**Permanent magnet servo motor for feed axes**

**Who and why**
- Builders and refitters of small machine tools order it from our catalogue. It turns a ball screw through a coupling or a belt.
- They keep their converters, cables and mounting plates, so the motor must fit these.

**Performance**
- 10 Nm at standstill, 8.5 Nm at 3000 rpm, 40 Nm peak
- Converter: 600 V link, feeds two phases at a time with blocks of current, 9 A standing, 40 A for 0.2 s
- Cogging under 0.1 Nm, for clean slow feeds
- Rotor inertia at most 0.003 kg m²
- Belt and pulley load of 700 N at the middle of the shaft end: 20,000 h of bearing life at 3000 rpm

**Interfaces**
- Flange with the spigot and bolt circle of IEC 60072 FF165: spigot 130 j6 × 3.5, four 11 mm holes on a 165 mm circle
- At least 28 mm clear behind each hole, so that screws go in from the motor's side
- Shaft end 24 k6 × 50, key 8 × 7 × 40, centre thread M8
- M23 power connector: three phases and earth
- M23 12-pin connector: three 15 V commutation signals, three-phase speed voltage of about 40 V at 3000 rpm, thermistor circuit to DIN 44082
- Position: 2500 lines a turn, 5 V, on its own lead of at least 0.8 m with a 12-pin M23 plug

**Size and mass**
- At most 370 mm behind the flange face, 160 mm wide, 115 mm above the shaft axis
- At most 16 kg

**Environment**
- Air to 40 °C, no fan, flange bolted to a metal machine part
- Coolant spray and chips: IP64
- Winding within class F, IEC 60034-1

**Service**
- Shaft seal and position sensor replaceable without opening the motor's drive end

**Volume and cost**
- 5,000 a year
- Works cost at most 500 euros, position sensor included
- Processes and suppliers are open

**Design reasoning**

**What the brief asks of the motor**

Four cases size it: 10 Nm standing for heat, 8.5 Nm at 3000 rpm (2,670 W) for voltage and iron loss, 40 Nm for magnets and joints, and 700 N on the shaft end for the front bearing.

**Design decisions**

1. **Samarium-cobalt tiles on the rotor's surface.** Tiles 3 mm thick face a magnetic gap of 1 mm and give about 0.7 T. Ferrite gives about half of that and needs twice the stack: 80 mm more makes 409 mm behind the flange, against 370. Neodymium is cheaper but loses about 0.11 % of its flux per kelvin, against 0.04 %. I accept the dearer magnet for a steadier torque.

2. **Six poles, 18 slots, full pitch.** One slot for each pole and phase gives the flat-topped voltage that suits block current. With 126 turns a phase, two phases put 504 conductors in the field: 504 × 0.7 T × 0.08 m × 0.04 m = 1.13 Nm/A, so 9 A give 10.2 Nm with cold magnets. At 3000 rpm the voltage is 1.13 × 314 = 355 V, well below the 600 V link.

3. **Stepped magnet rows against cogging.** Full-pitch slots cog strongly with straight magnets. Four rows of six tiles are therefore stepped by 5°, a quarter of the 20° slot pitch. I expect about 0.07 Nm. Skewed sheets would do the same, but would slant every slot and hinder winding.

4. **A 72 mm steel core, shrunk on.** Core and tiles make about 0.0023 kg m², and the whole rotor about 0.0025. An interference of 0.05 mm on 32 mm holds more than 1,500 Nm, so there is no key to upset the balance. A glass band holds the tiles and leaves 0.7 mm of running clearance.

5. **A 6205 at the drive end.** The bearings stand 174.5 mm apart, and the belt pulls 48.5 mm ahead of the front one. That bearing carries 700 × 223 / 174.5 = 895 N. At a rating of 14 kN it lasts (14,000/895)³ = 3,830 million turns, or 21,000 h. A 6005, at about 11.2 kN, reaches only 11,000 h. Warm aluminium grows about 0.04 mm away from the outer ring, so a screwed retainer clamps the ring endwise. The rear 6204 slides under a 150 N wave spring and takes up the shaft's growth.

6. **A neck between flange and housing.** The housing is as wide as the flange and would cover its screws. A necked front shield leaves 32 mm between the flange and the tie rods' ends. The price is length: about 20 mm inside the neck stay almost empty. A round case would free the screws without a neck, but it has no corners for tie rods outside the seals.

7. **Extruded housing between two die-cast shields.** One deep casting for shield and housing would save a joint. At 1° of draft over 148 mm, though, it needs 2.6 mm of extra metal on the radius, all turned away. The extrusion has no draft and carries the tie rods in its corner rooms. This, and castings in place of milled shields, serve the cost aim at 5,000 a year.

8. **Tie rods outside the seals.** Four M5 rods run outside the 132 mm O-rings, so they need no seals. At 3 Nm each pulls about 3 kN. Friction at the joint then holds 12,000 N × 0.15 × 0.067 m = 120 Nm, three times the peak. The torque is kept low because aluminium 74 K warmer adds up to 2.5 kN to each rod.

9. **Stator shrunk into the housing.** This carries both heat and torque without pins. The interference is 0.2 mm cold. Aluminium outgrows steel by 0.0015 mm a kelvin on this diameter, so 0.07 mm is left at 110 °C. That holds about 500 Nm.

10. **Heat through case and flange.** About 0.15 m² of case at 12 W/m²K sheds some 100 W when 54 K above the air. The losses at 8.5 Nm and 3000 rpm are estimated at 204 W, so the flange must carry the rest. I estimate the case at 94 °C and the winding's rise at 72 K; both must be tested.

11. **Three sensors, each for its own task.** Three Hall latches 40° apart face a six-pole ring at 1.4 mm, which is 120° electrical. The board turns ±4° in its slots for timing. A small brushless tachogenerator gives the speed voltage. A bought 58 mm encoder sits outside on a bellows coupling, so it can be changed without disturbing the timing.

12. **Sealing.** Each case joint has an O-ring in a face groove, and the encoder has another. FKM gaskets lie under the sockets, whose screw holes are blind. Sealing rings lie under the retainer's screws, and the lip seal goes in from the front.

**Making**

- Front shield, rear shield, cover: A380, die-cast, then turned, drilled and painted. The front shield needs four slides round its neck.
- Housing: 6063-T6, extruded, sawn, bored from both ends.
- Stator and tachogenerator sheets: M400-50A, 0.5 mm, stamped and bonded. 160 stator sheets a motor repay a progressive die.
- Shaft: C45, turned, with ground seats. Core: C45, turned.
- Tacho hub: free-cutting steel, turned.
- Retainer and clamp ring: cut by laser from steel plate and sheet.
- Hall board: FR4. Gaskets: die-cut FKM.
- Bought: magnets, bearings, seals, springs, sockets, encoder, coupling, thermistors, fasteners.

**Leads**

- Three phase leads of 1.5 mm² drop from the power socket to the rear end winding. The earth lead goes on to a screw in the rear room.
- The signal harness comes finished. Its plug is 13.4 mm across corners and passes the 14.3 mm bush.
- Slit grommets close round the earth and thermistor leads after their ends have passed.

**Assembly**

1. Bond, line, wind, tape and varnish the stator.
2. Shrink on the core, glue and band the tiles, balance with putty under the core's rims, fit the rear bearing.
3. Clamp the front bearing in its shield, press the shaft in, fit snap ring and seal.
4. Heat the housing to 180 °C, drop the stator in, wire the power socket.
5. Set the housing on the rear shield, guide the rotor in on a fixture, tighten the rods crosswise.
6. Fit earth lug, tachogenerator and Hall board; time the board while the shaft is spun.
7. Fit signal socket, coupling, cover and encoder. Tighten the coupling's rear screw through the top hole and cap it.

For service, the encoder comes off after that screw and three clamps. The lip seal comes out from the front.

**Check against the brief**

- Torque: 10 Nm standing isn't shown. 9 A give 10.2 Nm cold, but magnets 74 K warmer lose 3 %, which leaves 9.9 Nm. The stack must grow by a few sheets, unless a field calculation finds more than 0.7 T. 8.5 Nm at 3000 rpm takes about 7.8 A, plus drag. Heating: to be tested.
- Peak 40 Nm: to be tested. The teeth saturate a little, so it should take the full 40 A, with no reserve; the field calculation must cover this too.
- Cogging: to be tested, 0.07 Nm expected.
- Inertia: met, about 0.0025 of 0.003 kg m².
- Bearing life: met by calculation for a sideways or upward pull, 21,000 h. With a downward pull the rotor's weight adds about 19 N, and the life falls just short of 20,000 h. The 6205 must therefore be bought with a rating of at least 14.8 kN, which some makers list: (14,800/914)³ = 4,250 million turns, or 23,600 h. Grease life when hot is to be tested.
- Flange and shaft end: met, spigot 130 × 3.5, four 11 mm holes on 165 mm, shaft 24 k6 × 50, key 8 × 7 × 40, thread M8. Clear room behind the holes: met, 32 mm against 28.
- Connectors: M23 as asked, with 3 + earth and 12 pins. Their pin order stays open: buyers must tell us what their cables need. Commutation signals and speed voltage: to be tested.
- Thermistor circuit: met, one 145 °C bead in each phase.
- Position: met, 2500 lines at 5 V, 0.9 m lead with its plug.
- Size: met, 329 of 370 mm behind the flange, 142 of 160 mm wide over the rating plate's screws, 102 of 115 mm above the axis.
- Mass: met, 13.9 of 16 kg.
- IP64 and class F at 40 °C without a fan: to be tested. The encoder must be ordered to IP64, which the model doesn't say yet.
- Service: met for seal and encoder.
- Cost: not costed. Before release, quotes must show at most 500 euros. Extrusion, die castings, stamped sheets and a bought encoder serve it.

Two weak spots stay open. The encoder is rated only 16 K above the case: if the heat test finds it above 110 °C, it needs a heat barrier or a higher rating. The 0.12 mm of play in the shields' registers can set the rotor 0.06 mm off centre at a joint: the shaft's squareness to the flange must be worked out, and the play cut if need be.

The case gets too hot to touch, and that I don't accept: before release it needs a hot-surface warning on it, and its manual must tell builders to guard the motor wherever hands can reach it. The model still lacks the 14.8 kN rating for the 6205, the encoder's IP64 rating, the hot-surface warning and the manual's instruction to guard the motor.

design.py (build123d, millimetres) builds the pieces and their assembly, and ends with product, the parts list, where each made piece names the folder of its shop programs. Its other words: bodies: what moves as one, the first standing still; joins: how the copies of a body hold; joints: a tree, each at 0 in the pose drawn; cables: drawn only; order: each copy with the way it comes from, and how far; show: about six seconds of the product at work; in_place: wound, tied or threaded where it sits; yearly: how many are made in a year; spec: the ratings, loads, sizes and flows of such a product; drives: what moves each axis; tools: tool points with their payload. Part 1 of 2:

FILE: design.py
"""Permanent magnet servo motor, 10 Nm standing and 8.5 Nm at 3000 rpm, with tachogenerator, Hall sensors and a mounted encoder."""

from functools import cache
from math import asin, cos, degrees, radians, sin, sqrt, tan

from build123d import *


# Round pieces are built about Z, which runs to the rear; Y is up. A size ending in _AT is a depth behind the flange face.

# Case
SIDE, CORNER_R = 140, 19
HOUSING_AT, REAR_AT, COVER_AT, END_AT = 58, 206, 252, 282
HOUSING_L, REAR_L, COVER_L = REAR_AT - HOUSING_AT, COVER_AT - REAR_AT, END_AT - COVER_AT
DIAGONALS, SQUARE = (45, 135, 225, 315), (0, 90, 180, 270)
STOCK, DRAFT, RIB_DRAFT, LEAD_IN = 0.5, 1.5, 3, 0.5  # on the die castings
WALL = 4
REGISTER_D, REGISTER_L, REGISTER_PLAY, ROOM_D = 129, 3, 0.12, 124  # all three joints of the case
CORD, GROOVE_W, GROOVE_H, CASE_RING_D = 1.78, 2.38, 1.35, 132  # O-rings and their face grooves
DOWEL_D, DOWEL_L, DOWEL_DEPTH, DOWEL_DRILL, DOWEL_PLAY, DOWEL_XY = 3, 10, 5.8, 6.5, 0.1, (32, -63.5)
TAP_DRILL = {2: 1.6, 2.5: 2.05, 3: 2.5, 4: 3.3, 5: 4.2, 8: 6.8, 16: 14.5}
CLEARANCE = {2: 2.4, 2.5: 2.9, 3: 3.4, 4: 4.5, 5: 5.5}

# Front shield; the flange is IEC 60072 FF165, form IM B5
FLANGE_R = 10
FLANGE_T = 9
BOLT_CIRCLE, BOLT_HOLE = 165, 11
SPIGOT_D, SPIGOT_H = 130, 3.5
NECK_END, NECK_AF, NECK_FLAT, NECK_RIB, NECK_FILLET = 48, 134, 57, 4, 2
NUT_AT = 49
WAIST_R, WAIST_AT = 66.5, 12.5  # the neck's corners are cut back close behind the flange
NECK_ROOM_R, PILOT_ANGLE, PLATE_POCKET = 64.6, 16, 4  # the register stands on four pads in the neck
MOAT_R, RING_R, RING_H = (56.5, 62), 52.5, 2.5
BRIDGE_ANGLE, BRIDGE_H, WEB_AT = 18, 1, 4
HUB_R, HUB_AT, SEAL_D = 24, 2.5, 32
RIB_ANGLES, RIB_T, RIB_AT, RIB_KNEE, RIB_SWEEP = (15, 35, 55, 75), 2, 3.5, 46, 12
FLOOR_AT, PAD_R, PAD_AT, PAD_SPOT = 12, 39, 10.5, 8.5
SEAL_WASHER = (4.2, 8, 1)  # DIN 7603 A, sunk in each pad under the screw's head
WASHER_AT = PAD_AT + SEAL_WASHER[2]
RETAINER_CIRCLE = 63
SEAL_AT, SEAL_W, HUB_BORE = 4.5, 6, 30  # the seal goes in and comes out from the front
SEAL_END = SEAL_AT + SEAL_W
RELIEF_AT, RELIEF_D = 13.5, 42
FRONT_BEARING, FRONT_BEARING_AT = (25, 52, 15), 16  # 6205
RETAINER_AT = FRONT_BEARING_AT + FRONT_BEARING[2]
RETAINER_D, RETAINER_BORE, RETAINER_T = 74, 44, 6.35
NIP = 0.25  # by which the fixed bearing stands proud, so that its retainer clamps it
SEAT_WALL, BOSS_D, BALL_D = 4.5, 9, 7.9
LABEL_D, LABEL_T, LABEL_X, LABEL_AT = 20, 0.2, -16.5, 28

# Housing
HOUSING_WALL, HOUSING_BORE, VOID_FILLET, FREE_BORE = 5, 126, 4, 128.4
ROD_D, ROD_AT = 5, 41
ROD_L = 175
PLATE_SIZE, PLATE_T, PLATE_PITCH, PLATE_Y, PLATE_AT = (72, 27), 0.61, 63, 35, 98  # rating plate on the far side
PLATE_R, PLATE_TAP, PLATE_DRILL = 2, 4.5, 6

# Rear shield and cover
REAR_DRAFT, COVER_DRAFT = 0.7, 1
COVER_SIDE, COVER_CHAMFER, COVER_FILLET = 139, 15.5, 4
REAR_BEARING, REAR_BEARING_AT, SPRING_GAP, SHOULDER_D = (20, 47, 14), 191, 2, 38  # 6204
SPRING_AT = REAR_BEARING_AT + REAR_BEARING[2]
POCKET_WALL, POCKET_TIP, REAR_TAP, COVER_FLOOR, COVER_CIRCLE = 2.5, 1.5, 10, 5, 149
CORE_DRAFT, LAND_R = 1, (CASE_RING_D + CORD + GROOVE_W) / 2 + 0.1  # the cover's O-ring lies on the rear shield's round wall
EARTH_R, EARTH_ANGLE, EARTH_H, LUG_T, LOCK_WASHER = 55, 85, 12, 0.8, (4.3, 8, 0.5)  # the earth screw's boss stands in the rear room
GROMMET_R, GROMMET_ANGLES, GROMMET_HOLE, CORE_WIRE = 55, dict(earth=60, thermistor=209), 9, 2.4  # the holes pass the lug and the plug
BLIND_D, BLIND_PITCH, BLIND_L, BLIND_HEAD, BLIND_SPOT, BLIND_SEAT, BLIND_AT = 16, 1.5, 5, (18, 2), 19, 67.7, 220  # slotted plug, sunk in the far side
CAP_D, CAP_H, CAP_AT, CAP_HOLE, CAP_SPOT, CAP_SEAT = 22, 2.8, 267, 16, 23, 68.8

# Sockets, M23 x 1
POWER_X, POWER_AT, SIGNAL_X, SIGNAL_AT, SIGNAL_SEAT = 23.5, 193, -9.5, 222, 69.5
FOOT, FOOT_R, FOOT_T, FOOT_PITCH = 25, 2.5, 2.8, 20
LEAD_HOLE, FOOT_SEAT, FOOT_SEAT_R = 16, 26, 3.5
FOOT_SCREW_L, FOOT_TAP, FOOT_DRILL = 8, 5.4, 6.1  # blind, so that no thread leads past the gasket
FOOT_RIB_R, FOOT_RIB_W, FOOT_RIB_END = 62, 5, 236  # inside the rear shield, under the two holes in its thinnest wall
BUSH_L, BUSH_WALL, BUSH_D, BUSH_T = 8, 0.8, 18.6, 0.5  # lines the leads' holes, and passes the harness plug
GASKET_T, GASKET_SET, GASKET_BORE, GASKET_HOLE = 0.8, 0.6, BUSH_D + 0.4, 2.6
ELBOW_AF, ELBOW_H, BARREL_H, COLLAR_X, BARREL_END, M23 = 21, 30.5, 18, (13.5, 23), 34.5, 23
INSERT_D, INSERT_L, INSERT_X, PIN_L = 19, 11, 15, 18
POWER_PINS = [(5.5, a) for a in DIAGONALS]
SIGNAL_PINS = [(6.5, 40 * k) for k in range(9)] + [(2.6, 90 + 120 * k) for k in range(3)]

# Stator
SHEET_T, SHEETS, STACK_AT = 0.5, 160, 86
STACK_L = SHEETS * SHEET_T
STATOR_D, STATOR_BORE = 128, 80
SHRINK = 0.2  # steel in aluminium loses 0.0015 a kelvin: 0.07 is left in a case at 110 C, and the fit holds to 155 C
SHOULDER_L, UNDERCUT_D, UNDERCUT_W = 4, 128.6, 1.6
NOTCH_R, NOTCH_W = 62.5, 4  # clocks the sheets in the stack, and the stack in the shrinking fixture
SLOTS, POLES = 18, 6
STATOR_SLOT = dict(bore=STATOR_BORE, mouth=2.5, lip=1.6, tooth=7.4, bottom=54.5, corner=2.5)
LINER_T, LINER_OUT, LINER_X = 0.3, 3, 41.9
WEDGE_X, WEDGE_H = STATOR_BORE / 2 + STATOR_SLOT["lip"], 3.5  # a U that lies on the teeth's lips; its legs lap the liner by 3.2
WEDGE_L = STACK_L + 2 * LINER_OUT
BUNDLE_D, BUNDLE_R, TAPE_BORE, TAPE_D = 10.2, 48, 10.3, 10.8  # 42 wires of 1.33 fill 71 % of a bundle
# Corners of an end turn: angle, outward, height. Neighbours pass 11.2 apart; the crown is the middle of the long straight
END_TURN, END_BEND = [(0, 0, LINER_OUT), (0, 0, 7), (12, 9, 14.5), (18, 9, 21), (25, 9, 21), (62, -2.5, 21), (60, 0, 4), (60, 0, LINER_OUT)], 6
STATOR_TURN, BEAD_D, BEAD_L, SLEEVE_D, SLEEVE_L = 81, 2.5, 6, 3.5, 12
PHASES, NOTCH_ANGLE = (0, 40, 80), 270 - STATOR_TURN

# Rotor but for the shaft end (IEC 60072, 24 k6 x 50, centre hole DIN 332 D M8)
END_D, END_L, END_RELIEF, SMALL_RELIEF = 24, 50, 2.5, 1.3
CENTRE_D, CENTRE_TAP, CENTRE_DRILL, TAIL_CENTRE_D = 12.2, 19, 25, 4
BODY_D, COLLAR_D, COLLAR_L, BACK_D, TACHO_SEAT_D, STUB_D = 32, 38, 6, 26, 16, 10
TACHO_HUB_AT, TACHO_PILOT_AT, STUB_AT, SHAFT_END_AT = 209, 220, 247, 256
TRACK_D, TRACK_END = 24.9, 12.5  # the seal's track is 25 h11 (DIN 3760), ground low so that the bearing passes it without touching
BEARING_PRESS, CORE_PRESS, HUB_PRESS, SLIP = 0.012, 0.05, 0.025, 0.03  # the core's shrink fit bears 1800 Nm and the hub's 35, so neither has a key
KEY_W, KEY_H, KEY_L, KEYWAY_W, KEYWAY_DEPTH, KEY_AT = 8, 7, 40, 7.97, 4, -25  # DIN 6885 A, in a tight seat P9
CORE_D, CORE_L, MAGNET_T, MAGNET_ARC, TILES, BAND_T = 72, 80, 3, 56, 4, 0.3
TILE_STEP = 360 / SLOTS / TILES  # the rows share out one slot pitch, which leaves 0.07 Nm of cogging
RIM_BORE, RIM_L, RIM_D, MAGNET_GLUE = 62, 4, 74, 0.1  # a rim at each end of the core holds the balancing putty; the front one stops the tiles

# Tachogenerator, Hall board and encoder
TACHO_D, TACHO_BORE, TACHO_SHEETS, TACHO_AT, TACHO_LEDGE = 80, 44, 20, 223, 75
TACHO_L = TACHO_SHEETS * SHEET_T
TACHO_SLOT = dict(bore=TACHO_BORE, mouth=1.6, lip=1.4, tooth=3.6, bottom=32, corner=2.8)
TACHO_BUNDLE_R, TACHO_SCALE, TACHO_TURN = 27, 0.44, 107
TACHO_LINER_T, TACHO_LINER_OUT, TACHO_LINER_X = 0.2, 1.2, 23.7
TACHO_MAGNET, TACHO_MAGNET_AT = (37, 43, 12), 222  # bore, outside, length
HALL_MAGNET, HALL_MAGNET_AT = (28, 40, 4), 240
TACHO_HUB_END, TACHO_NOSE_D, GLUE_GAP = HALL_MAGNET_AT + HALL_MAGNET[2], 24, 0.06
PULLER_R, PULLER_ANGLES, PULLER_TAP, PULLER_DRILL = 11, (0, 180), 6, 8  # M3: they clock the hub in the press, and draw it off
POST_R, POST_D, POST_ANGLES, POST_TAP, POST_DRILL, STANDOFF_L, STANDOFF_STUD = 47.5, 6.5, (30, 150, 270), 7.5, 10, 10, 8
CLAMP_D, CLAMP_BORE, CLAMP_T, CLAMP_AT = 104, 72, 1.52, TACHO_AT + TACHO_L + SPRING_GAP
BOARD_D, BOARD_BORE, BOARD_T, BOARD_SLOT, BOARD_AT = 104, 28, 1.6, 8, CLAMP_AT + CLAMP_T + STANDOFF_L
HALL_R, HALL_ANGLES = 17.5, (80, 120, 160)
FEED_R, FEED_ANGLE, FEED_W = 43, 235, 8  # an open notch in the board's rim, for the tachogenerator's leads
HEADERS = dict(harness=(2, 6, -10, 36), tacho=(1, 4, 0, -36), thermistor=(1, 2, -38.5, -14))  # rows, columns, x, y
PIN_PITCH, HEADER_H, HOUSING_H = 2, 6, 8
COUPLING_D, COUPLING_HUB, PINCH_X, PINCH_Y, PINCH_Z = 24, 8.5, 8.3, 3.5, 4  # clamp hubs; each screw's head bears at X, Y, and lies Z from its end
COUPLING_L = CAP_AT + PINCH_Z - STUB_AT  # it stands on the shaft's shoulder, with its rear screw under the cap
COUPLING_TURN = degrees(asin(PINCH_X / (CAP_SEAT - 3)))  # at which that screw points through the middle of the hole
ENCODER_D, ENCODER_L, ENCODER_PILOT, ENCODER_LIP, ENCODER_SHAFT_D, ENCODER_SHAFT_L = 58, 46, 50, 3, 10, 20  # 58 mm synchro flange
ENCODER_AT, ENCODER_PAD, ENCODER_RING_D = END_AT + 1, 84, 53.7
CLEAT_R, CLEAT_ANGLES, CLEAT_H, CLEAT_TAP, CLEAT_DRILL = 34, (60, 180, 300), 5.5, 7.5, 9
CLEAT_NIP = 0.15  # a clamp's step is so much lower than the flange, so that its screw draws on the flange
OUTLET_ANGLE, OUTLET_R, OUTLET_Z, OUTLET_AF = 140, 42, 35, 17
CIRCLIPS = dict(front=(23.9, 1.2, FRONT_BEARING_AT - 1.3), rear=(19, 1.2, SPRING_AT))  # DIN 471: groove diameter, thickness, depth
PLAIN_RING_W, PLAIN_RING_GAP = 2.2, 2  # the front one has no lugs, so that it passes the hub's bore

LEAD_D, PLUG_D, PLUG_L, GRIP_L, PLUG_XY = 9, 27, 55, 39, (238, 178)

FOOT_HOLES = [(i * FOOT_PITCH / 2, j * FOOT_PITCH / 2) for i in (-1, 1) for j in (-1, 1)]
BASE = (Align.CENTER, Align.CENTER, Align.MIN)


def slope(angle):
    return tan(radians(angle))


def polar(radius, angle):
    return radius * cos(radians(angle)), radius * sin(radians(angle))


def spots(radius, angles, z=0):
    return [Rot(0, 0, a) * Pos(radius, 0, z) for a in angles]


def outline(points, plane=Plane.XZ):
    """A closed sketch through (u, v) or (u, v, corner radius); on the XZ plane it is a half section (radius, z)."""
    with BuildSketch(plane) as sketch:
        Polygon(*(p[:2] for p in points), align=None)
        for u, v, radius in (p for p in points if len(p) > 2):
            fillet(sketch.vertices().sort_by_distance((u, v, 0))[0], radius)
    return sketch.sketch


def annulus(bore, outside, z=0):
    with BuildSketch(Plane.XY.offset(z)) as sketch:
        Circle(outside / 2)
        Circle(bore / 2, mode=Mode.SUBTRACT)
    return sketch.sketch


def sector(inner, outer, start, end, z, rib=0, corner=0):
    """Part of a ring between two angles, less half a rib at each side."""
    half = (end - start) / 2
    tip = rib / 2 / sin(radians(half))
    with BuildSketch(Plane.XY.offset(z).rotated((0, 0, start + half))) as sketch:
        Circle(outer)
        Circle(inner, mode=Mode.SUBTRACT)
        Polygon((tip, 0), (tip + outer, -outer * slope(half)), (tip + outer, outer * slope(half)), align=None, mode=Mode.INTERSECT)
        if corner:
            fillet(sketch.vertices(), corner)
    return sketch.sketch


def octagon(across, flat):
    a, b = across / 2, flat / 2
    return [(a, -b), (a, b), (b, a), (-b, a), (-a, b), (-a, -b), (-b, -a), (b, -a)]


def corner_voids(shape, wall, inner_r, tip_r, z=0):
    """What is left of an outline inside its wall and outside a round wall: one room in each corner."""
    with BuildSketch(Plane.XY.offset(z)) as sketch:
        add(shape)
        offset(amount=-wall)
        Circle(inner_r, mode=Mode.SUBTRACT)
        fillet([v for v in sketch.vertices() if abs(Vector(v).length - inner_r) < 1e-3], tip_r)
    return sketch.sketch


def corner_pockets(shape, wall, inner_r, solid, z, tip_r=POCKET_TIP):
    """Like corner_voids, but the walls stay joined over a given width in the middle of each side."""
    with BuildSketch(Plane.XY.offset(z)) as sketch:
        add(shape)
        offset(amount=-wall)
        Circle(inner_r, mode=Mode.SUBTRACT)
        Rectangle(SIDE, solid, mode=Mode.SUBTRACT)
        Rectangle(solid, SIDE, mode=Mode.SUBTRACT)
        fillet([v for v in sketch.vertices() if min(abs(v.X), abs(v.Y)) < solid / 2 + 1e-3], tip_r)
    return sketch.sketch.faces()


def pocket(sketch, depth, draft, floor_r):
    """The drafted steel that cores a pocket; a negative depth runs to the front."""
    with BuildPart() as steel:
        extrude(sketch, amount=abs(depth), dir=(0, 0, depth), taper=draft)
        fillet(steel.faces().sort_by(Axis.Z)[-1 if depth > 0 else 0].edges(), floor_r)
    return steel.part


def rib(side_view, thickness, root_z, way):
    """A drafted rib along X with the given side view, standing on root_z toward way (1 or -1)."""
    tip = thickness / 2 - 16 * slope(RIB_DRAFT)
    with BuildPart() as part:
        extrude(outline(side_view), amount=thickness, both=True)
        extrude(outline([(-thickness / 2, root_z), (thickness / 2, root_z), (tip, root_z + 16 * way), (-tip, root_z + 16 * way)], Plane.YZ), amount=SIDE, mode=Mode.INTERSECT)
    return part.part


def boss(d, height):
    """A drafted boss, d across at its top, standing on z = 0; a negative height points to the front."""
    with BuildPart() as part:
        revolve(outline([(0, 0), (d / 2 + abs(height) * slope(RIB_DRAFT), 0), (d / 2, height), (0, height)]))
    return part.part


def blind(d, depth, thread=0, thread_depth=0):
    """A drilled hole from z = 0 toward -Z, with its point; its mouth is tapped or reamed wider."""
    mouth = [(thread / 2, 0), (thread / 2, -thread_depth), (d / 2, -thread_depth)] if thread else [(d / 2, 0)]
    with BuildPart() as hole:
        revolve(outline([(0, 0), *mouth, (d / 2, -depth), (0, -depth - d / 2 * slope(20))]))
    return hole.part


def ring_groove(bore, face, way):
    """Half section of the face groove for an O-ring of that bore."""
    middle = (bore + CORD) / 2
    return [(middle + i * GROOVE_W / 2, face + way * z) for i, z in ((-1, -1), (1, -1), (1, GROOVE_H), (-1, GROOVE_H))]


def register(face, way):
    """The turned face and spigot of a shield, from the spigot's end outward."""
    r, end = (REGISTER_D - REGISTER_PLAY) / 2, face + way * REGISTER_L
    return [(r - LEAD_IN, end), (r, end - way * LEAD_IN), (r, face), (SIDE * 0.7, face)]


def cast_spigot(face, way):
    """Half section of the register as cast, with its stock."""
    r, root, end = REGISTER_D / 2 + STOCK, face + way * STOCK, face + way * REGISTER_L
    return [(0, face), (r + 1, face), (r + 1, root), (r, root, 0.6), (r - REGISTER_L * slope(RIB_DRAFT), end), (0, end)]


@cache
def case_outline():
    with BuildSketch() as sketch:
        RectangleRounded(SIDE, SIDE, CORNER_R)
    return sketch.sketch


def cover_outline():
    return outline([(*p, COVER_FILLET) for p in octagon(COVER_SIDE, COVER_SIDE - 2 * COVER_CHAMFER)], Plane.XY)


def top(x, z, height=SIDE / 2):
    """A place on top of the case, with Z up."""
    return Pos(x, height, z) * Rot(-90, 0, 0)


FLIP = Rot(180, 0, 0)
FAR_SIDE = Pos(-SIDE / 2, PLATE_Y, PLATE_AT - HOUSING_AT) * Rot(0, -90, 0)
BLIND_PLACE = Pos(-BLIND_SEAT, 0, BLIND_AT - REAR_AT) * Rot(0, -90, 0)


# ---------------------------------------------------------------- case

@cache
def front_shield_casting():
    """The die casting: two halves along the axis, and four slides round the neck."""
    front, back, middle = -STOCK, HOUSING_AT + STOCK, (FLANGE_T + NECK_END) / 2
    inside, lean = FLOOR_AT + WALL, slope(DRAFT)
    seat_r, seat_end = FRONT_BEARING[1] / 2, RETAINER_AT - NIP + STOCK
    with BuildPart() as shield:
        # Flange and plate, with the neck's room between them
        with BuildSketch(Plane.XY.offset(front)):
            RectangleRounded(SIDE, SIDE, FLANGE_R)
        extrude(amount=middle - front)
        extrude(case_outline().moved(Pos(0, 0, middle)), amount=back - middle)
        revolve(outline([(WAIST_R, FLANGE_T, 0.8), (WAIST_R + 40, FLANGE_T - 40 * lean), (WAIST_R + 40, WAIST_AT + 40 * slope(8)), (WAIST_R, WAIST_AT, 0.8)]), mode=Mode.SUBTRACT)
        for angles, flat in ((SQUARE, NECK_AF / 2), (DIAGONALS, (NECK_AF + NECK_FLAT) / 2 / sqrt(2))):
            room = [(flat, FLANGE_T + 1), (flat + 40, FLANGE_T + 1), (flat + 40, NECK_END + 40 * lean), (flat, NECK_END, NECK_FILLET)]
            for angle in angles:
                extrude(outline(room, Plane.XZ.rotated((0, 0, angle))), amount=SIDE, both=True, mode=Mode.SUBTRACT)
        flank = NECK_RIB / 2 + (SIDE - NECK_AF + 2) / 2 * slope(8)
        for angle in SQUARE:
            extrude(outline([(NECK_AF / 2 - 1, -flank), (SIDE / 2, -NECK_RIB / 2), (SIDE / 2, NECK_RIB / 2), (NECK_AF / 2 - 1, flank)], Plane.XY.offset(FLANGE_T - 2).rotated((0, 0, angle))), amount=NECK_END - FLANGE_T + 4)
        # Register, the room in the neck, and the cored bearing hub
        revolve(outline(cast_spigot(HOUSING_AT, 1)))
        end = HOUSING_AT + REGISTER_L
        revolve(outline([(0, HUB_AT - 1), (SEAL_D / 2 - 0.25, HUB_AT - 1), (SEAL_D / 2 - 0.75, SEAL_END - STOCK), (HUB_BORE / 2 - 0.6, SEAL_END - STOCK), (HUB_BORE / 2 - 0.3, RELIEF_AT + STOCK),
                         (RELIEF_D / 2 - 0.6, RELIEF_AT + STOCK), (RELIEF_D / 2 - 0.4, FRONT_BEARING_AT + STOCK), (seat_r - 0.9, FRONT_BEARING_AT + STOCK), (seat_r - 0.25, seat_end),
                         (seat_r + SEAT_WALL - 0.8, seat_end), (seat_r + SEAT_WALL, inside, 1.5), (ROOM_D / 2 - (end - inside) * lean, inside, 2), (ROOM_D / 2, end), (0, end)]), mode=Mode.SUBTRACT)
        between = (PILOT_ANGLE / 2, 90 - PILOT_ANGLE / 2)
        bay = pocket(sector(ROOM_D / 2 - 8, NECK_ROOM_R, *between, end, corner=2.8), inside - end, DRAFT, 1.2)
        gap = pocket(sector(ROOM_D / 2 - 8, NECK_ROOM_R + 3, *between, end), back - end, RIB_DRAFT, 0.5)
        with Locations(spots(0, SQUARE)):
            add(bay, mode=Mode.SUBTRACT)
            add(gap, mode=Mode.SUBTRACT)
        with Locations(spots(RETAINER_CIRCLE / 2, SQUARE, inside - 1)):
            add(boss(BOSS_D, seat_end - inside + 1))
        stay = rib([(seat_r + 2, inside - 1), (NECK_ROOM_R, inside - 1), (NECK_ROOM_R, inside + 5), (seat_r + 2, inside + 11)], 3.2, inside - 1, 1)
        with Locations(spots(0, [22.5 + 45 * k for k in range(8)])):
            add(stay)
        # Shallow pockets in the plate's corners, round the bosses of the tie rods and the dowel
        add([pocket(mouth, -PLATE_POCKET, RIB_DRAFT, 0.5) for mouth in corner_pockets(case_outline(), 2, NECK_AF / 2 + 2.2, 42, back, 0.9)], mode=Mode.SUBTRACT)
        for d, places in ((BOLT_HOLE + 4, [polar(BOLT_CIRCLE / 2, a) for a in DIAGONALS]), (BOSS_D + 2, [DOWEL_XY])):
            with Locations([(*place, back - PLATE_POCKET - 1) for place in places]):
                add(boss(d, PLATE_POCKET + 1))
        # Cored leads for the holes that are drilled
        with Locations((*DOWEL_XY, back)):
            add(boss(DOWEL_D - 1, -5), mode=Mode.SUBTRACT)
        for start, depth, d, radius, angles in ((front, 8, BOLT_HOLE - 0.7, BOLT_CIRCLE / 2, DIAGONALS), (back, -8, CLEARANCE[5] - 1, BOLT_CIRCLE / 2, DIAGONALS), (seat_end, -11, CLEARANCE[4] - 0.6, RETAINER_CIRCLE / 2, SQUARE)):
            with Locations(spots(radius, angles, start)):
                add(boss(d - 2 * abs(depth) * slope(RIB_DRAFT), depth), mode=Mode.SUBTRACT)
        # Spigot, moat, inner ring and the dish over the ribs
        revolve(outline([(0, 0), (SPIGOT_D / 2 + STOCK + 0.2, 0), (SPIGOT_D / 2 + STOCK, -SPIGOT_H), (0, -SPIGOT_H)]))
        moat = (FLOOR_AT + SPIGOT_H) * slope(2.5)
        revolve(outline([(0, -SPIGOT_H), (MOAT_R[1], -SPIGOT_H), (MOAT_R[1] - moat, FLOOR_AT, 1), (MOAT_R[0] + moat, FLOOR_AT, 1), (MOAT_R[0], -RING_H, 0.8), (RING_R + 0.8, -RING_H),
                         (RIB_KNEE, RIB_AT, RIB_SWEEP), (HUB_R + 0.8, RIB_AT), (HUB_R - 0.7, HUB_AT - STOCK), (0, HUB_AT - STOCK)]), mode=Mode.SUBTRACT)
        # Bridges, cored from behind, and low webs across the moat
        bridge = pocket(sector(MOAT_R[0] - 1.6, MOAT_R[1] + 1.6, -BRIDGE_ANGLE / 2 - 1, BRIDGE_ANGLE / 2 + 1, FLOOR_AT + 1), -FLOOR_AT - 1 - BRIDGE_H, RIB_DRAFT, 0.4)
        hollow = pocket(sector(MOAT_R[0] - 1.2, MOAT_R[1] - 0.2, 2.5 - BRIDGE_ANGLE / 2, BRIDGE_ANGLE / 2 - 2.5, inside, corner=2), WALL - BRIDGE_H - inside, RIB_DRAFT, 0.8)
        with Locations(spots(0, DIAGONALS)):
            add(bridge)
            add(hollow, mode=Mode.SUBTRACT)
        web = rib([(MOAT_R[0] - 1, WEB_AT), (MOAT_R[1] + 1, WEB_AT), (MOAT_R[1] + 1, FLOOR_AT + 1), (MOAT_R[0] - 1, FLOOR_AT + 1)], RIB_T + 1, FLOOR_AT + 1, -1)
        with Locations(spots(0, [q + a for q in SQUARE for a in (RIB_ANGLES[0], RIB_ANGLES[-1])])):
            add(web)
        # Sixteen pockets leave the ribs standing; the four wide ones have a pad for a screw
        grown = (RIB_AT + SPIGOT_H) * slope(RIB_DRAFT)
        quarter = [sector(HUB_R - grown, RING_R + 0.1, *angles, -SPIGOT_H, RIB_T - 2 * grown, 2) for angles in zip((-RIB_ANGLES[0], *RIB_ANGLES), RIB_ANGLES)]
        steel = [pocket(mouth, FLOOR_AT + SPIGOT_H, RIB_DRAFT, 0.9) for mouth in quarter]
        with Locations(spots(0, SQUARE)):
            add(steel, mode=Mode.SUBTRACT)
        pad = pocket(sector(HUB_R - 1, PAD_R, -RIB_ANGLES[0], RIB_ANGLES[0], FLOOR_AT + 1), PAD_AT - STOCK - FLOOR_AT - 1, 6, 0.5)
        with Locations(spots(0, SQUARE)):
            add(pad)
        with Locations(spots(RETAINER_CIRCLE / 2, SQUARE, PAD_AT - STOCK)):
            add(boss(CLEARANCE[4] - 1, 3.5), mode=Mode.SUBTRACT)
    return shield.part


def front_bore():
    """The turned inside of the hub, from the rear: bearing seat, room for the circlip, shaft opening."""
    seat, face = FRONT_BEARING[1] / 2, RETAINER_AT - NIP
    return [(seat + LEAD_IN, face), (seat, face - LEAD_IN), (seat, FRONT_BEARING_AT), (RELIEF_D / 2, FRONT_BEARING_AT), (RELIEF_D / 2, RELIEF_AT), (HUB_BORE / 2, RELIEF_AT), (HUB_BORE / 2, SEAL_END - 1)]


def seal_bore():
    """From the front: lead-in, the seal's seat and its shoulder."""
    return [(SEAL_D / 2 + 0.3, HUB_AT), (SEAL_D / 2, HUB_AT + 1), (SEAL_D / 2, SEAL_END), (HUB_BORE / 2 - 1, SEAL_END)]


def flange_face():
    """The turned spigot and mounting face, from the spigot's end outward."""
    return [(SPIGOT_D / 2 - LEAD_IN, -SPIGOT_H), (SPIGOT_D / 2, LEAD_IN - SPIGOT_H), (SPIGOT_D / 2, 0), (SIDE * 0.7, 0)]


@cache
def make_front_shield():
    with BuildPart() as shield:
        add(front_shield_casting())
        revolve(outline([*flange_face(), (SIDE * 0.7, -SPIGOT_H)]), mode=Mode.SUBTRACT)
        revolve(outline([*register(HOUSING_AT, 1), (SIDE * 0.7, HOUSING_AT + REGISTER_L)]), mode=Mode.SUBTRACT)
        revolve(outline([(0, RETAINER_AT + 1), (RETAINER_D / 2 + 1, RETAINER_AT + 1), (RETAINER_D / 2 + 1, RETAINER_AT - NIP), *front_bore(), (0, SEAL_END - 1)]), mode=Mode.SUBTRACT)
        revolve(outline([(0, HUB_AT), *seal_bore(), (0, SEAL_END)]), mode=Mode.SUBTRACT)
        with Locations((0, 0, HUB_AT - 1)):
            Cylinder(HUB_R + 0.5, 1, align=BASE, mode=Mode.SUBTRACT)
        revolve(outline(ring_groove(CASE_RING_D, HOUSING_AT, -1)), mode=Mode.SUBTRACT)
        # One drill makes each mounting hole and the nut's seat behind it
        with Locations(spots(BOLT_CIRCLE / 2, DIAGONALS)):
            Cylinder(BOLT_HOLE / 2, NUT_AT, align=BASE, mode=Mode.SUBTRACT)
            Cylinder(CLEARANCE[ROD_D] / 2, HOUSING_AT, align=BASE, mode=Mode.SUBTRACT)
        with Locations(spots(RETAINER_CIRCLE / 2, SQUARE)):
            Cylinder(PAD_SPOT / 2, WASHER_AT, align=BASE, mode=Mode.SUBTRACT)
            Cylinder(CLEARANCE[4] / 2, RETAINER_AT, align=BASE, mode=Mode.SUBTRACT)
        with Locations((*DOWEL_XY, HOUSING_AT)):
            add(blind(DOWEL_D - 0.2, DOWEL_DRILL, DOWEL_D, DOWEL_DEPTH), mode=Mode.SUBTRACT)
    return shield.part


def housing_section():
    """The extrusion: a round wall in a square one; the tie rods run through the corner rooms."""
    with BuildSketch() as sketch:
        add(case_outline())
        Circle(HOUSING_BORE / 2, mode=Mode.SUBTRACT)
        add(corner_voids(case_outline(), HOUSING_WALL, STATOR_D / 2 + HOUSING_WALL, VOID_FILLET), mode=Mode.SUBTRACT)
    return sketch.sketch


def housing_front_bore():
    """From the front: register, free bore, and the back of the stator's shoulder."""
    r, end, shoulder = REGISTER_D / 2, REGISTER_L + 3, STACK_AT - SHOULDER_L - HOUSING_AT
    return [(r + LEAD_IN, 0), (r, LEAD_IN), (r, end), (FREE_BORE / 2, end + 1), (FREE_BORE / 2, shoulder), (HOUSING_BORE / 2, shoulder)]


def housing_rear_bore():
    """From the rear: register, free bore, stator seat and its shoulder."""
    r, seat, end = REGISTER_D / 2, STACK_AT - HOUSING_AT, HOUSING_L - REGISTER_L - 3
    return [(r + LEAD_IN, HOUSING_L), (r, HOUSING_L - LEAD_IN), (r, end), (FREE_BORE / 2, end - 1), (FREE_BORE / 2, seat + CORE_L + 5), (STATOR_D / 2, seat + CORE_L + 4), (STATOR_D / 2, seat), (HOUSING_BORE / 2, seat)]


@cache
def make_housing():
    with BuildPart() as housing:
        extrude(housing_section(), amount=HOUSING_L)
        revolve(outline([(0, 0), *housing_front_bore(), *housing_rear_bore()[::-1], (0, HOUSING_L)]), mode=Mode.SUBTRACT)
        extrude(annulus(HOUSING_BORE, UNDERCUT_D, STACK_AT - HOUSING_AT), amount=UNDERCUT_W, mode=Mode.SUBTRACT)
        with Locations(Pos(*DOWEL_XY, 0) * FLIP, Pos(*DOWEL_XY, HOUSING_L)):
            add(blind(DOWEL_D + DOWEL_PLAY, DOWEL_DRILL), mode=Mode.SUBTRACT)
        with Locations(top(POWER_X, POWER_AT - HOUSING_AT)):
            add(blind(LEAD_HOLE, 20), mode=Mode.SUBTRACT)
            with Locations(FOOT_HOLES):
                add(blind(TAP_DRILL[2.5], FOOT_DRILL, 2.5, FOOT_TAP), mode=Mode.SUBTRACT)
        with Locations([FAR_SIDE * Pos(i * PLATE_PITCH / 2, 0) for i in (-1, 1)]):
            add(blind(TAP_DRILL[2], PLATE_DRILL, 2, PLATE_TAP), mode=Mode.SUBTRACT)
    return housing.part


@cache
def rear_shield_casting():
    """The die casting."""
    back, hub, seat_r = REAR_L + STOCK, REAR_BEARING_AT - REAR_AT, REAR_BEARING[1] / 2
    shoulder, ledge, rim = SPRING_AT + SPRING_GAP - REAR_AT, TACHO_AT - REAR_AT, CLAMP_AT - REAR_AT + STOCK
    room = REGISTER_D / 2 - 0.3
    with BuildPart() as shield:
        extrude(case_outline().moved(Pos(0, 0, -STOCK)), amount=back + STOCK, taper=REAR_DRAFT)
        # Front: register, bearing hub and its ribs
        revolve(outline(cast_spigot(0, -1)))
        revolve(outline([(0, -REGISTER_L), (ROOM_D / 2, -REGISTER_L), (ROOM_D / 2 - 0.3, 0, 1), (0, 0)]), mode=Mode.SUBTRACT)
        revolve(outline([(0, 1), (seat_r + 7, 1), (seat_r + 7, 0), (seat_r + SEAT_WALL + 0.2, 0, 1.5), (seat_r + SEAT_WALL - 0.6, hub - STOCK), (0, hub - STOCK)]))
        with Locations(spots(0, range(0, 360, 60))):
            add(rib([(seat_r + 2, 1), (TACHO_D / 2 + 6, 1), (seat_r + 2, hub + 3)], 3.2, 1, -1))
        revolve(outline([(0, hub - 1), (seat_r - 0.25, hub - 1), (seat_r - 0.9, shoulder - STOCK), (SHOULDER_D / 2 - 0.4, shoulder - STOCK), (SHOULDER_D / 2 - 0.6, WALL), (0, WALL)]), mode=Mode.SUBTRACT)
        # Rear: the room, with the tachogenerator's seat standing in it
        revolve(outline([(0, WALL), (TACHO_LEDGE / 2 - 0.6, WALL, 1.5), (TACHO_LEDGE / 2, ledge + STOCK), (TACHO_D / 2 - 0.8, ledge + STOCK), (TACHO_D / 2 - 0.25, rim), (TACHO_D / 2 + 2.5, rim),
                         (TACHO_D / 2 + 3.5, WALL, 1.5), (room - (back - WALL) * slope(CORE_DRAFT), WALL, 2), (room, back), (0, back)]), mode=Mode.SUBTRACT)
        with BuildSketch(Plane.XY.offset(rim)):
            with Locations(spots(POST_R, POST_ANGLES)):
                Circle(POST_D / 2)
                Rectangle(POST_R - TACHO_D / 2 - 1.5, POST_D, align=(Align.MAX, Align.CENTER))
        extrude(amount=WALL - 1 - rim, taper=-DRAFT)
        # The earth screw's boss with its cored lead, and the rib under the signal socket's screws
        with Locations(spots(EARTH_R, [EARTH_ANGLE], WALL - 1)):
            add(boss(BOSS_D - 1, EARTH_H + STOCK - WALL + 1))
        with Locations(spots(EARTH_R, [EARTH_ANGLE])):
            add(boss(TAP_DRILL[4] - 1, 7), mode=Mode.SUBTRACT)
        with BuildSketch(Plane.XY.offset(FOOT_RIB_END - REAR_AT)):
            with Locations((SIGNAL_X + FOOT_PITCH / 2, FOOT_RIB_R)):
                RectangleRounded(FOOT_RIB_W, FOOT_RIB_W, 1, align=(Align.CENTER, Align.MIN))
        extrude(amount=REAR_AT + WALL - 1 - FOOT_RIB_END, taper=-CORE_DRAFT)
        # Corner pockets, and in each the cored bosses of a tie rod and of a cover screw
        with BuildSketch(mode=Mode.PRIVATE) as under_cover:
            RectangleRounded(SIDE, SIDE, CORNER_R + 5)
        for void in corner_pockets(under_cover.sketch, POCKET_WALL + 0.7, LAND_R, 49, back):
            add(pocket(void, WALL - back, CORE_DRAFT, 0.6), mode=Mode.SUBTRACT)
        with Locations(spots(COVER_CIRCLE / 2, DIAGONALS, WALL - 1)):
            add(boss(BOSS_D - 1, REAR_TAP - WALL + 1))
        with Locations(spots(BOLT_CIRCLE / 2, DIAGONALS, WALL - 1)):
            add(boss(BOSS_D + 3, REAR_TAP - WALL + 1))
        for d, radius in ((ROD_D, BOLT_CIRCLE / 2), (4, COVER_CIRCLE / 2)):
            with Locations(spots(radius, DIAGONALS, -STOCK)):
                add(boss(TAP_DRILL[d] - 1, 7), mode=Mode.SUBTRACT)
        # Funnels lead the cover's long screws into their threads
        with Locations(spots(COVER_CIRCLE / 2, DIAGONALS, REAR_TAP)):
            Cone(1.5, 3.2, 1.7, align=(Align.CENTER, Align.CENTER, Align.MAX), mode=Mode.SUBTRACT)
    return shield.part


def rear_bearing_bore():
    r, hub, shoulder = REAR_BEARING[1] / 2 + 0.01, REAR_BEARING_AT - REAR_AT, SPRING_AT + SPRING_GAP - REAR_AT
    return [(r + LEAD_IN, hub), (r, hub + LEAD_IN), (r, shoulder), (SHOULDER_D / 2, shoulder), (SHOULDER_D / 2, WALL + 1)]


def tacho_seat():
    r, rim = (TACHO_D + GLUE_GAP) / 2, CLAMP_AT - REAR_AT
    return [(r + LEAD_IN, rim), (r, rim - LEAD_IN), (r, TACHO_AT - REAR_AT), (TACHO_LEDGE / 2 - 1, TACHO_AT - REAR_AT)]


def cover_register():
    r = REGISTER_D / 2
    return [(r + LEAD_IN, REAR_L), (r, REAR_L - LEAD_IN), (r, REAR_L - REGISTER_L - 1), (r - 1.5, REAR_L - REGISTER_L - 1)]


@cache
def make_rear_shield():
    hub, rim = REAR_BEARING_AT - REAR_AT, CLAMP_AT - REAR_AT
    with BuildPart() as shield:
        add(rear_shield_casting())
        revolve(outline([*register(0, -1), (SIDE * 0.7, -REGISTER_L)]), mode=Mode.SUBTRACT)
        revolve(outline([(0, hub - 1), (30, hub - 1), (30, hub), *rear_bearing_bore(), (0, WALL + 1)]), mode=Mode.SUBTRACT)
        revolve(outline([(0, REAR_L + 1), (SIDE * 0.7, REAR_L + 1), (SIDE * 0.7, REAR_L), *cover_register(), (POST_R + 5, REAR_L - REGISTER_L - 1), (POST_R + 5, rim), *tacho_seat(), (0, TACHO_AT - REAR_AT)]), mode=Mode.SUBTRACT)
        revolve(outline(ring_groove(CASE_RING_D, 0, 1)), mode=Mode.SUBTRACT)
        # Threads for the tie rods, the cover's screws, the earth screw and the standoffs
        for d, radius in ((ROD_D, BOLT_CIRCLE / 2), (4, COVER_CIRCLE / 2)):
            with Locations(spots(radius, DIAGONALS)):
                Cylinder(d / 2, REAR_TAP + 1, align=BASE, mode=Mode.SUBTRACT)
        with Locations(spots(EARTH_R, [EARTH_ANGLE], EARTH_H)):
            Cylinder(BOSS_D / 2, 1, align=BASE, mode=Mode.SUBTRACT)
            Cylinder(4 / 2, EARTH_H, align=(Align.CENTER, Align.CENTER, Align.MAX), mode=Mode.SUBTRACT)
        with Locations(spots(POST_R, POST_ANGLES, rim)):
            add(blind(TAP_DRILL[3], POST_DRILL, 3, POST_TAP), mode=Mode.SUBTRACT)
        with Locations(spots(GROMMET_R, GROMMET_ANGLES.values())):
            Cylinder(GROMMET_HOLE / 2, WALL, align=BASE, mode=Mode.SUBTRACT)
        with Locations(Pos(*DOWEL_XY, 0) * FLIP):
            add(blind(DOWEL_D - 0.2, DOWEL_DRILL, DOWEL_D, DOWEL_DEPTH), mode=Mode.SUBTRACT)
        # Flat seat of the signal socket
        seat = top(SIGNAL_X, SIGNAL_AT - REAR_AT, SIGNAL_SEAT)
        with BuildSketch(seat):
            RectangleRounded(FOOT_SEAT, FOOT_SEAT, FOOT_SEAT_R)
        extrude(amount=1, mode=Mode.SUBTRACT)
        with Locations(seat):
            add(blind(LEAD_HOLE, 10), mode=Mode.SUBTRACT)
            with Locations(FOOT_HOLES):
                add(blind(TAP_DRILL[2.5], FOOT_DRILL, 2.5, FOOT_TAP), mode=Mode.SUBTRACT)
        # Seat and thread of the blind plug
        with Locations(BLIND_PLACE):
            Cylinder(BLIND_SPOT / 2, WALL, align=BASE, mode=Mode.SUBTRACT)
            add(blind(BLIND_D, BLIND_L + 3), mode=Mode.SUBTRACT)
    return shield.part


@cache
def cover_casting():
    """The die casting."""
    pad, inside = ENCODER_AT - COVER_AT + STOCK, COVER_L - WALL
    with BuildPart() as cover:
        extrude(cover_outline().moved(Pos(0, 0, -STOCK)), amount=COVER_L + STOCK, taper=COVER_DRAFT)
        fillet(cover.faces().sort_by(Axis.Z)[-1].edges(), 1)
        revolve(outline(cast_spigot(0, -1)))
        revolve(outline([(0, COVER_L), (ENCODER_PAD / 2 + 0.5, COVER_L), (ENCODER_PAD / 2, pad), (0, pad)]))
        revolve(outline([(0, -REGISTER_L), (ROOM_D / 2, -REGISTER_L), (ROOM_D / 2 - (inside + REGISTER_L) * slope(2), inside, 2), (ENCODER_PILOT / 2 - 0.3, inside), (ENCODER_PILOT / 2 - 0.7, pad), (0, pad)]), mode=Mode.SUBTRACT)
        with Locations(spots(CLEAT_R, CLEAT_ANGLES, inside + 1)):
            add(boss(BOSS_D - 2, -7))
        for void in corner_pockets(cover_outline(), POCKET_WALL + 0.5, ROOM_D / 2 + POCKET_WALL - 0.5, 25, COVER_L):
            add(pocket(void, COVER_FLOOR - COVER_L, DRAFT, 0.6), mode=Mode.SUBTRACT)
    return cover.part


def encoder_bore():
    r, face = ENCODER_PILOT / 2, ENCODER_AT - COVER_AT
    return [(r + 0.3, face), (r, face - 0.3), (r, COVER_L - WALL - 1)]


@cache
def make_cover():
    face = ENCODER_AT - COVER_AT
    with BuildPart() as cover:
        add(cover_casting())
        revolve(outline([*register(0, -1), (SIDE * 0.7, -REGISTER_L)]), mode=Mode.SUBTRACT)
        revolve(outline([(0, face + 1), (ENCODER_PAD / 2 + 1, face + 1), (ENCODER_PAD / 2 + 1, face), *encoder_bore(), (0, COVER_L - WALL - 1)]), mode=Mode.SUBTRACT)
        revolve(outline(ring_groove(CASE_RING_D, 0, 1)), mode=Mode.SUBTRACT)
        revolve(outline(ring_groove(ENCODER_RING_D, face, -1)), mode=Mode.SUBTRACT)
        with Locations(spots(COVER_CIRCLE / 2, DIAGONALS)):
            Cylinder(CLEARANCE[4] / 2, COVER_FLOOR, align=BASE, mode=Mode.SUBTRACT)
        with Locations(spots(CLEAT_R, CLEAT_ANGLES, face)):
            add(blind(TAP_DRILL[3], CLEAT_DRILL, 3, CLEAT_TAP), mode=Mode.SUBTRACT)
        # The coupling's rear screw is reached through this hole
        with Locations(top(0, CAP_AT - COVER_AT, CAP_SEAT)):
            Cylinder(CAP_SPOT / 2, 2, align=BASE, mode=Mode.SUBTRACT)
            add(blind(CAP_HOLE, 10), mode=Mode.SUBTRACT)
    return cover.part


def make_retainer():
    """Clamps the fixed bearing's outer ring."""
    with BuildPart() as ring:
        extrude(annulus(RETAINER_BORE, RETAINER_D), amount=RETAINER_T)
        with Locations(spots(RETAINER_CIRCLE / 2, SQUARE)):
            Hole(4 / 2)
    return ring.part


def make_rating_plate():
    with BuildPart() as plate:
        with BuildSketch():
            RectangleRounded(*PLATE_SIZE, PLATE_R)
            with GridLocations(PLATE_PITCH, 0, 2, 1):
                Circle(CLEARANCE[2] / 2, mode=Mode.SUBTRACT)
        extrude(amount=PLATE_T)
    return plate.part


def make_label():
    with BuildPart() as label:
        Cylinder(LABEL_D / 2, LABEL_T, align=BASE)
    return label.part


def make_gasket():
    """Under a socket's foot."""
    with BuildPart() as gasket:
        with BuildSketch():
            RectangleRounded(FOOT, FOOT, FOOT_R)
            Circle(GASKET_BORE / 2, mode=Mode.SUBTRACT)
            with Locations(FOOT_HOLES):
                Circle(GASKET_HOLE / 2, mode=Mode.SUBTRACT)
        extrude(amount=GASKET_T)
    return gasket.part


# ---------------------------------------------------------------- stators

def slot_width(x, tooth):
    """Half a slot's width at x from the axis, between parallel teeth."""
    return x * slope(180 / SLOTS) - tooth / 2 / cos(radians(180 / SLOTS))


def slot_points(bore, mouth, lip, tooth, bottom, corner):
    """A half-closed slot along X."""
    x = bore / 2 + lip
    side = [(bore / 2 - 1, mouth / 2), (x - 0.6, mouth / 2, 0.3), (x, slot_width(x, tooth), 0.4), (bottom, slot_width(bottom, tooth), corner)]
    return [(u, -v, *r) for u, v, *r in side] + side[::-1]


def slot_room(slot, start, inset):
    """The slot from start to its bottom, inset from its walls."""
    tooth, bottom, corner = slot["tooth"] + 2 * inset, slot["bottom"] - inset, slot["corner"] - inset
    side = [(start, slot_width(start, tooth)), (bottom, slot_width(bottom, tooth), corner)]
    return outline([(u, -v, *r) for u, v, *r in side] + side[::-1], Plane.XY)


def notch_points():
    """The notch in the stator's back, along X; it lies behind a tooth."""
    half, outside = NOTCH_W / 2, STATOR_D / 2 + 1
    return [(NOTCH_R, -half, 0.3), (outside, -half), (outside, half), (NOTCH_R, half, 0.3)]


def lamination(outside, slot, notch=None):
    with BuildPart() as sheet:
        with BuildSketch():
            add(annulus(slot["bore"], outside))
            with PolarLocations(0, SLOTS):
                add(outline(slot_points(**slot), Plane.XY), mode=Mode.SUBTRACT)
            if notch:
                add(outline(notch, Plane.XY).rotate(Axis.Z, NOTCH_ANGLE), mode=Mode.SUBTRACT)
        extrude(amount=SHEET_T)
    return sheet.part


@cache
def make_stator_sheet():
    return lamination(STATOR_D + SHRINK, STATOR_SLOT, notch_points())


@cache
def make_tacho_sheet():
    return lamination(TACHO_D, TACHO_SLOT)


def make_liner():
    with BuildPart() as liner:
        extrude(slot_room(STATOR_SLOT, LINER_X, 0), amount=WEDGE_L)
        extrude(slot_room(STATOR_SLOT, LINER_X - 1, LINER_T), amount=WEDGE_L, mode=Mode.SUBTRACT)
    return liner.part


def wedge_section():
    """A U inside the liner, open toward the slot's bottom."""
    inside = lambda x, papers: (x, slot_width(x, STATOR_SLOT["tooth"] + 2 * papers * LINER_T))
    side = [inside(WEDGE_X, 1), inside(WEDGE_X + WEDGE_H, 1), inside(WEDGE_X + WEDGE_H, 2), inside(WEDGE_X + LINER_T, 2)]
    return outline(side + [(x, -y) for x, y in side[::-1]], Plane.XY)


def make_wedge():
    with BuildPart() as wedge:
        extrude(wedge_section(), amount=WEDGE_L, dir=(0, 0, 1))
    return wedge.part


def make_tacho_liner():
    with BuildPart() as liner:
        extrude(slot_room(TACHO_SLOT, TACHO_LINER_X, 0), amount=TACHO_L + 2 * TACHO_LINER_OUT)
        extrude(tacho_slot_room(), amount=TACHO_L + 2 * TACHO_LINER_OUT, mode=Mode.SUBTRACT)
    return liner.part


def tacho_slot_room():
    return slot_room(TACHO_SLOT, TACHO_LINER_X + TACHO_LINER_T, TACHO_LINER_T)


def end_turn_corners(length, radius, size):
    return [Vector(*polar(radius + size * out, angle), length / 2 + size * height) for angle, out, height in END_TURN]


def end_turn(length, radius, size, d, bore=0):
    """Swept from one slot to the next of its phase, behind a stack whose middle is at z = 0."""
    with BuildPart() as turn:
        with BuildLine() as path:
            FilletPolyline(*end_turn_corners(length, radius, size), radius=size * END_BEND)
        with BuildSketch(Plane(path.wire() @ 0, z_dir=(0, 0, 1))):
            Circle(size * d / 2)
            if bore:
                Circle(size * bore / 2, mode=Mode.SUBTRACT)
        sweep(path=path.wire())
    return turn.part


# A phase's three end turns at the rear, and its three at the front
END_TURNS = [Rot(0, 0, 360 / POLES * (2 * k + 1)) * side for side in (Location(), FLIP) for k in range(POLES // 2)]


def winding(room, length, radius, size):
    """One phase, full pitch: its six slots filled, and the end turns that lap over those of the other phases. Z = 0 is the middle of the stack."""
    turn = end_turn(length, radius, size, BUNDLE_D)
    with BuildPart() as phase:
        for k in range(POLES):
            extrude(room.rotate(Axis.Z, 360 / POLES * k), amount=length / 2 + size * LINER_OUT, both=True)
        with Locations(END_TURNS):
            add(turn)
    return phase.part


def make_phase_winding():
    """126 turns of 1.25 mm wire: 0.6 ohm, and 1.1 Nm/A at 0.7 T in the gap."""
    with BuildSketch() as room:
        add(slot_room(STATOR_SLOT, WEDGE_X + LINER_T, LINER_T))
        add(wedge_section(), mode=Mode.SUBTRACT)
    return winding(room.sketch, STACK_L, BUNDLE_R, 1)


def make_phase_tape():
    """Wraps one end turn from liner to liner: its insulation from the other phases and from the case."""
    return end_turn(STACK_L, BUNDLE_R, 1, TAPE_D, TAPE_BORE)


def make_tacho_winding():
    """192 turns of 0.4 mm wire: 40 V between two phases at 3000 rpm."""
    return winding(tacho_slot_room(), TACHO_L, TACHO_BUNDLE_R, TACHO_SCALE)


def make_thermistor():
    with BuildPart() as bead:
        Cylinder(BEAD_D / 2, BEAD_L)
        fillet(bead.edges().filter_by(GeomType.CIRCLE), 1)
    return bead.part


def make_thermistor_sleeve():
    """Shrunk over a bead and the roots of its leads: the reinforced insulation between winding and feedback circuit."""
    with BuildPart() as sleeve:
        Cylinder(SLEEVE_D / 2, SLEEVE_L)
        Hole(BEAD_D / 2)
    return sleeve.part


def make_clamp_ring():
    """Sits solid on the posts; a wave spring under it presses the tachogenerator's stack onto its ledge, whatever its height."""
    with BuildPart() as ring:
        extrude(annulus(CLAMP_BORE, CLAMP_D), amount=CLAMP_T)
        with Locations(spots(POST_R, POST_ANGLES)):
            Hole(CLEARANCE[3] / 2)
    return ring.part

def make_board():
    """The Hall board; it turns in its slots for timing."""
    with BuildPart() as board:
        with BuildSketch():
            add(annulus(BOARD_BORE, BOARD_D))
            for angle in POST_ANGLES:
                with BuildLine(mode=Mode.PRIVATE) as arc:
                    CenterArc((0, 0), POST_R, angle - BOARD_SLOT / 2, BOARD_SLOT)
                SlotArc(arc.wire(), CLEARANCE[3], mode=Mode.SUBTRACT)
            with Locations(spots(FEED_R, [FEED_ANGLE])):
                Circle(FEED_W / 2, mode=Mode.SUBTRACT)
                Rectangle(BOARD_D / 2, FEED_W, align=(Align.MIN, Align.CENTER), mode=Mode.SUBTRACT)
        extrude(amount=BOARD_T)
    return board.part


# ---------------------------------------------------------------- rotor

def shaft_steps():
    """Each diameter from the drive end on: (diameter, from, to, width of the wheel's relief if it is ground)."""
    return [(END_D + 0.01, -END_L, 0, END_RELIEF), (TRACK_D, 0, TRACK_END, SMALL_RELIEF), (FRONT_BEARING[0] + BEARING_PRESS, TRACK_END, RETAINER_AT, END_RELIEF),
            (BODY_D, RETAINER_AT, STACK_AT - COLLAR_L, 0), (COLLAR_D, STACK_AT - COLLAR_L, STACK_AT, 0), (BODY_D + CORE_PRESS, STACK_AT, STACK_AT + CORE_L, END_RELIEF),
            (BACK_D, STACK_AT + CORE_L, REAR_BEARING_AT, 0), (REAR_BEARING[0] + BEARING_PRESS, REAR_BEARING_AT, TACHO_HUB_AT, END_RELIEF),
            (TACHO_SEAT_D + HUB_PRESS, TACHO_HUB_AT, TACHO_PILOT_AT, SMALL_RELIEF), (TACHO_SEAT_D - SLIP, TACHO_PILOT_AT, STUB_AT, SMALL_RELIEF), (STUB_D - SLIP, STUB_AT, SHAFT_END_AT, SMALL_RELIEF)]


def shaft_grooves():
    """Wheel reliefs at the ground shoulders, and circlip grooves: (diameter, from, width)."""
    reliefs = [(d - 0.6, end - relief if end < STACK_AT else start, relief) for d, start, end, relief in shaft_steps() if relief]
    return reliefs + [(d, start, t + 0.1) for d, t, start in CIRCLIPS.values()]


def shaft_contour(stock=0):
    """The turned contour from the drive end on; stock is left on the seats that are ground."""
    # Chamfers, depth and length for each mm of it: the seal's lip rides up 15 degrees; a seat that rises less than a chamfer has none
    chamfers = {-END_L: (1, 1), 0: (0.35, 1 / slope(15)), TRACK_END: (0, 0), TACHO_PILOT_AT: (0, 0)}
    points = []
    for d, start, end, relief in shaft_steps():
        r = d / 2 + stock * bool(relief)
        down, run = chamfers.get(start if start < STACK_AT else end, (LEAD_IN, 1))
        down += stock * bool(relief and down)
        along = down * run
        points += [(r - down, start), (r, start + along), (r, end)] if start < STACK_AT else [(r, start), (r, end - along), (r - down, end)]
    return list(dict.fromkeys(points))


KEYWAY = Plane((0, KEYWAY_DEPTH - END_D / 2, KEY_AT), x_dir=(0, 0, 1), z_dir=(0, -1, 0))


@cache
def make_shaft():
    with BuildPart() as shaft:
        revolve(outline([(0, -END_L), *shaft_contour(), (0, SHAFT_END_AT)]))
        for d, start, width in shaft_grooves():
            extrude(annulus(d, COLLAR_D + 2, start), amount=width, mode=Mode.SUBTRACT)
        with BuildSketch(KEYWAY):
            SlotOverall(KEY_L, KEYWAY_W)
        extrude(amount=KEY_H, mode=Mode.SUBTRACT)
        with Locations(Pos(0, 0, -END_L) * FLIP):
            add(blind(TAP_DRILL[8], CENTRE_DRILL, 8, CENTRE_TAP), mode=Mode.SUBTRACT)
        for d, z, way in ((CENTRE_D, -END_L, 1), (TAIL_CENTRE_D, SHAFT_END_AT, -1)):
            revolve(outline([(0, z), (d / 2, z), (0, z + way * d / 2 / slope(30))]), mode=Mode.SUBTRACT)
    return shaft.part


def core_contour():
    """From the front: the rim that stops the tiles, and their seat, which runs on over the rear rim."""
    rim, r, end = RIM_D / 2, (CORE_D - MAGNET_GLUE) / 2, CORE_L + RIM_L
    return [(rim - LEAD_IN, -RIM_L), (rim, LEAD_IN - RIM_L), (rim, 0), (r, 0), (r, end - LEAD_IN), (r - LEAD_IN, end)]


def core_recess(face, way):
    """From a rim inward: the recess for the putty, and the lead-in of the bore."""
    rim, r, end = RIM_BORE / 2, BODY_D / 2, face + way * RIM_L
    return [(rim + LEAD_IN, end), (rim, end - way * LEAD_IN), (rim, face), (r + LEAD_IN, face), (r, face - way * LEAD_IN)]


def make_rotor_core():
    with BuildPart() as core:
        revolve(outline([*core_contour(), *core_recess(CORE_L, 1), *core_recess(0, -1)[::-1]]))
    return core.part


def tacho_hub_contour():
    """Nose, collar, seat of the tachogenerator's magnet, seat of the Hall magnet."""
    nose, seat, step, collar = TACHO_NOSE_D / 2, (TACHO_MAGNET[0] - GLUE_GAP) / 2, (HALL_MAGNET[0] - GLUE_GAP) / 2, TACHO_MAGNET[0] / 2 + 1.5
    points = [(nose - LEAD_IN, TACHO_HUB_AT), (nose, TACHO_HUB_AT + LEAD_IN), (nose, TACHO_MAGNET_AT - 2), (collar, TACHO_MAGNET_AT - 2), (collar, TACHO_MAGNET_AT), (seat, TACHO_MAGNET_AT),
              (seat, HALL_MAGNET_AT - LEAD_IN), (seat - LEAD_IN, HALL_MAGNET_AT), (step, HALL_MAGNET_AT), (step, TACHO_HUB_END - LEAD_IN), (step - LEAD_IN, TACHO_HUB_END)]
    return [(r, z - TACHO_HUB_AT) for r, z in points]


def make_tacho_hub():
    """Only its nose is tight on the shaft, so that the press does not strain the magnets."""
    r, end = TACHO_SEAT_D / 2, TACHO_HUB_END - TACHO_HUB_AT
    with BuildPart() as hub:
        revolve(outline([(r, LEAD_IN), (r + LEAD_IN, 0), *tacho_hub_contour(), (r + LEAD_IN, end), (r, end - LEAD_IN)]))
        with Locations(spots(PULLER_R, PULLER_ANGLES, end)):
            add(blind(TAP_DRILL[3], PULLER_DRILL, 3, PULLER_TAP), mode=Mode.SUBTRACT)
    return hub.part


def make_magnet():
    with BuildPart() as tile:
        extrude(sector(CORE_D / 2, CORE_D / 2 + MAGNET_T, -MAGNET_ARC / 2, MAGNET_ARC / 2, 0.15), amount=CORE_L / TILES - 0.3)
    return tile.part


def make_ring(bore, outside, length):
    with BuildPart() as ring:
        extrude(annulus(bore, outside), amount=length)
    return ring.part


def make_key():
    with BuildPart() as key:
        with BuildSketch():
            SlotOverall(KEY_L, KEY_W)
        extrude(amount=KEY_H)
        chamfer(key.edges().filter_by(Plane.XY), 0.3)
    return key.part


# ---------------------------------------------------------------- bought units

def make_elbow():
    """Shell of an angled socket; its barrel points along X."""
    barrel = Plane.YZ.shift_origin((0, 0, BARREL_H))
    with BuildPart() as elbow:
        with BuildSketch():
            RectangleRounded(FOOT, FOOT, FOOT_R)
        extrude(amount=FOOT_T)
        extrude(outline(octagon(ELBOW_AF, 9.5), Plane.XY), amount=ELBOW_H)
        chamfer(elbow.faces().sort_by(Axis.Z)[-1].edges(), 0.6)
        for d, start, end in ((20.4, 0, COLLAR_X[0]), (26, COLLAR_X[0], COLLAR_X[0] + 2), (24.4, COLLAR_X[0], COLLAR_X[1])):
            with BuildSketch(barrel.offset(start)):
                Circle(d / 2)
            extrude(amount=end - start)
        with Locations(FOOT_HOLES):
            Hole(CLEARANCE[2.5] / 2)
            with Locations((0, 0, FOOT_T)):
                Cylinder(2.8, ELBOW_H, align=BASE, mode=Mode.SUBTRACT)
        Cylinder(8, ELBOW_H - 3.5, align=BASE, mode=Mode.SUBTRACT)
        for d, start in ((13.5, 0), (17, COLLAR_X[0]), (INSERT_D + 2, INSERT_X)):
            with BuildSketch(barrel.offset(start)):
                Circle(d / 2)
            extrude(amount=COLLAR_X[1], mode=Mode.SUBTRACT)
    return elbow.part
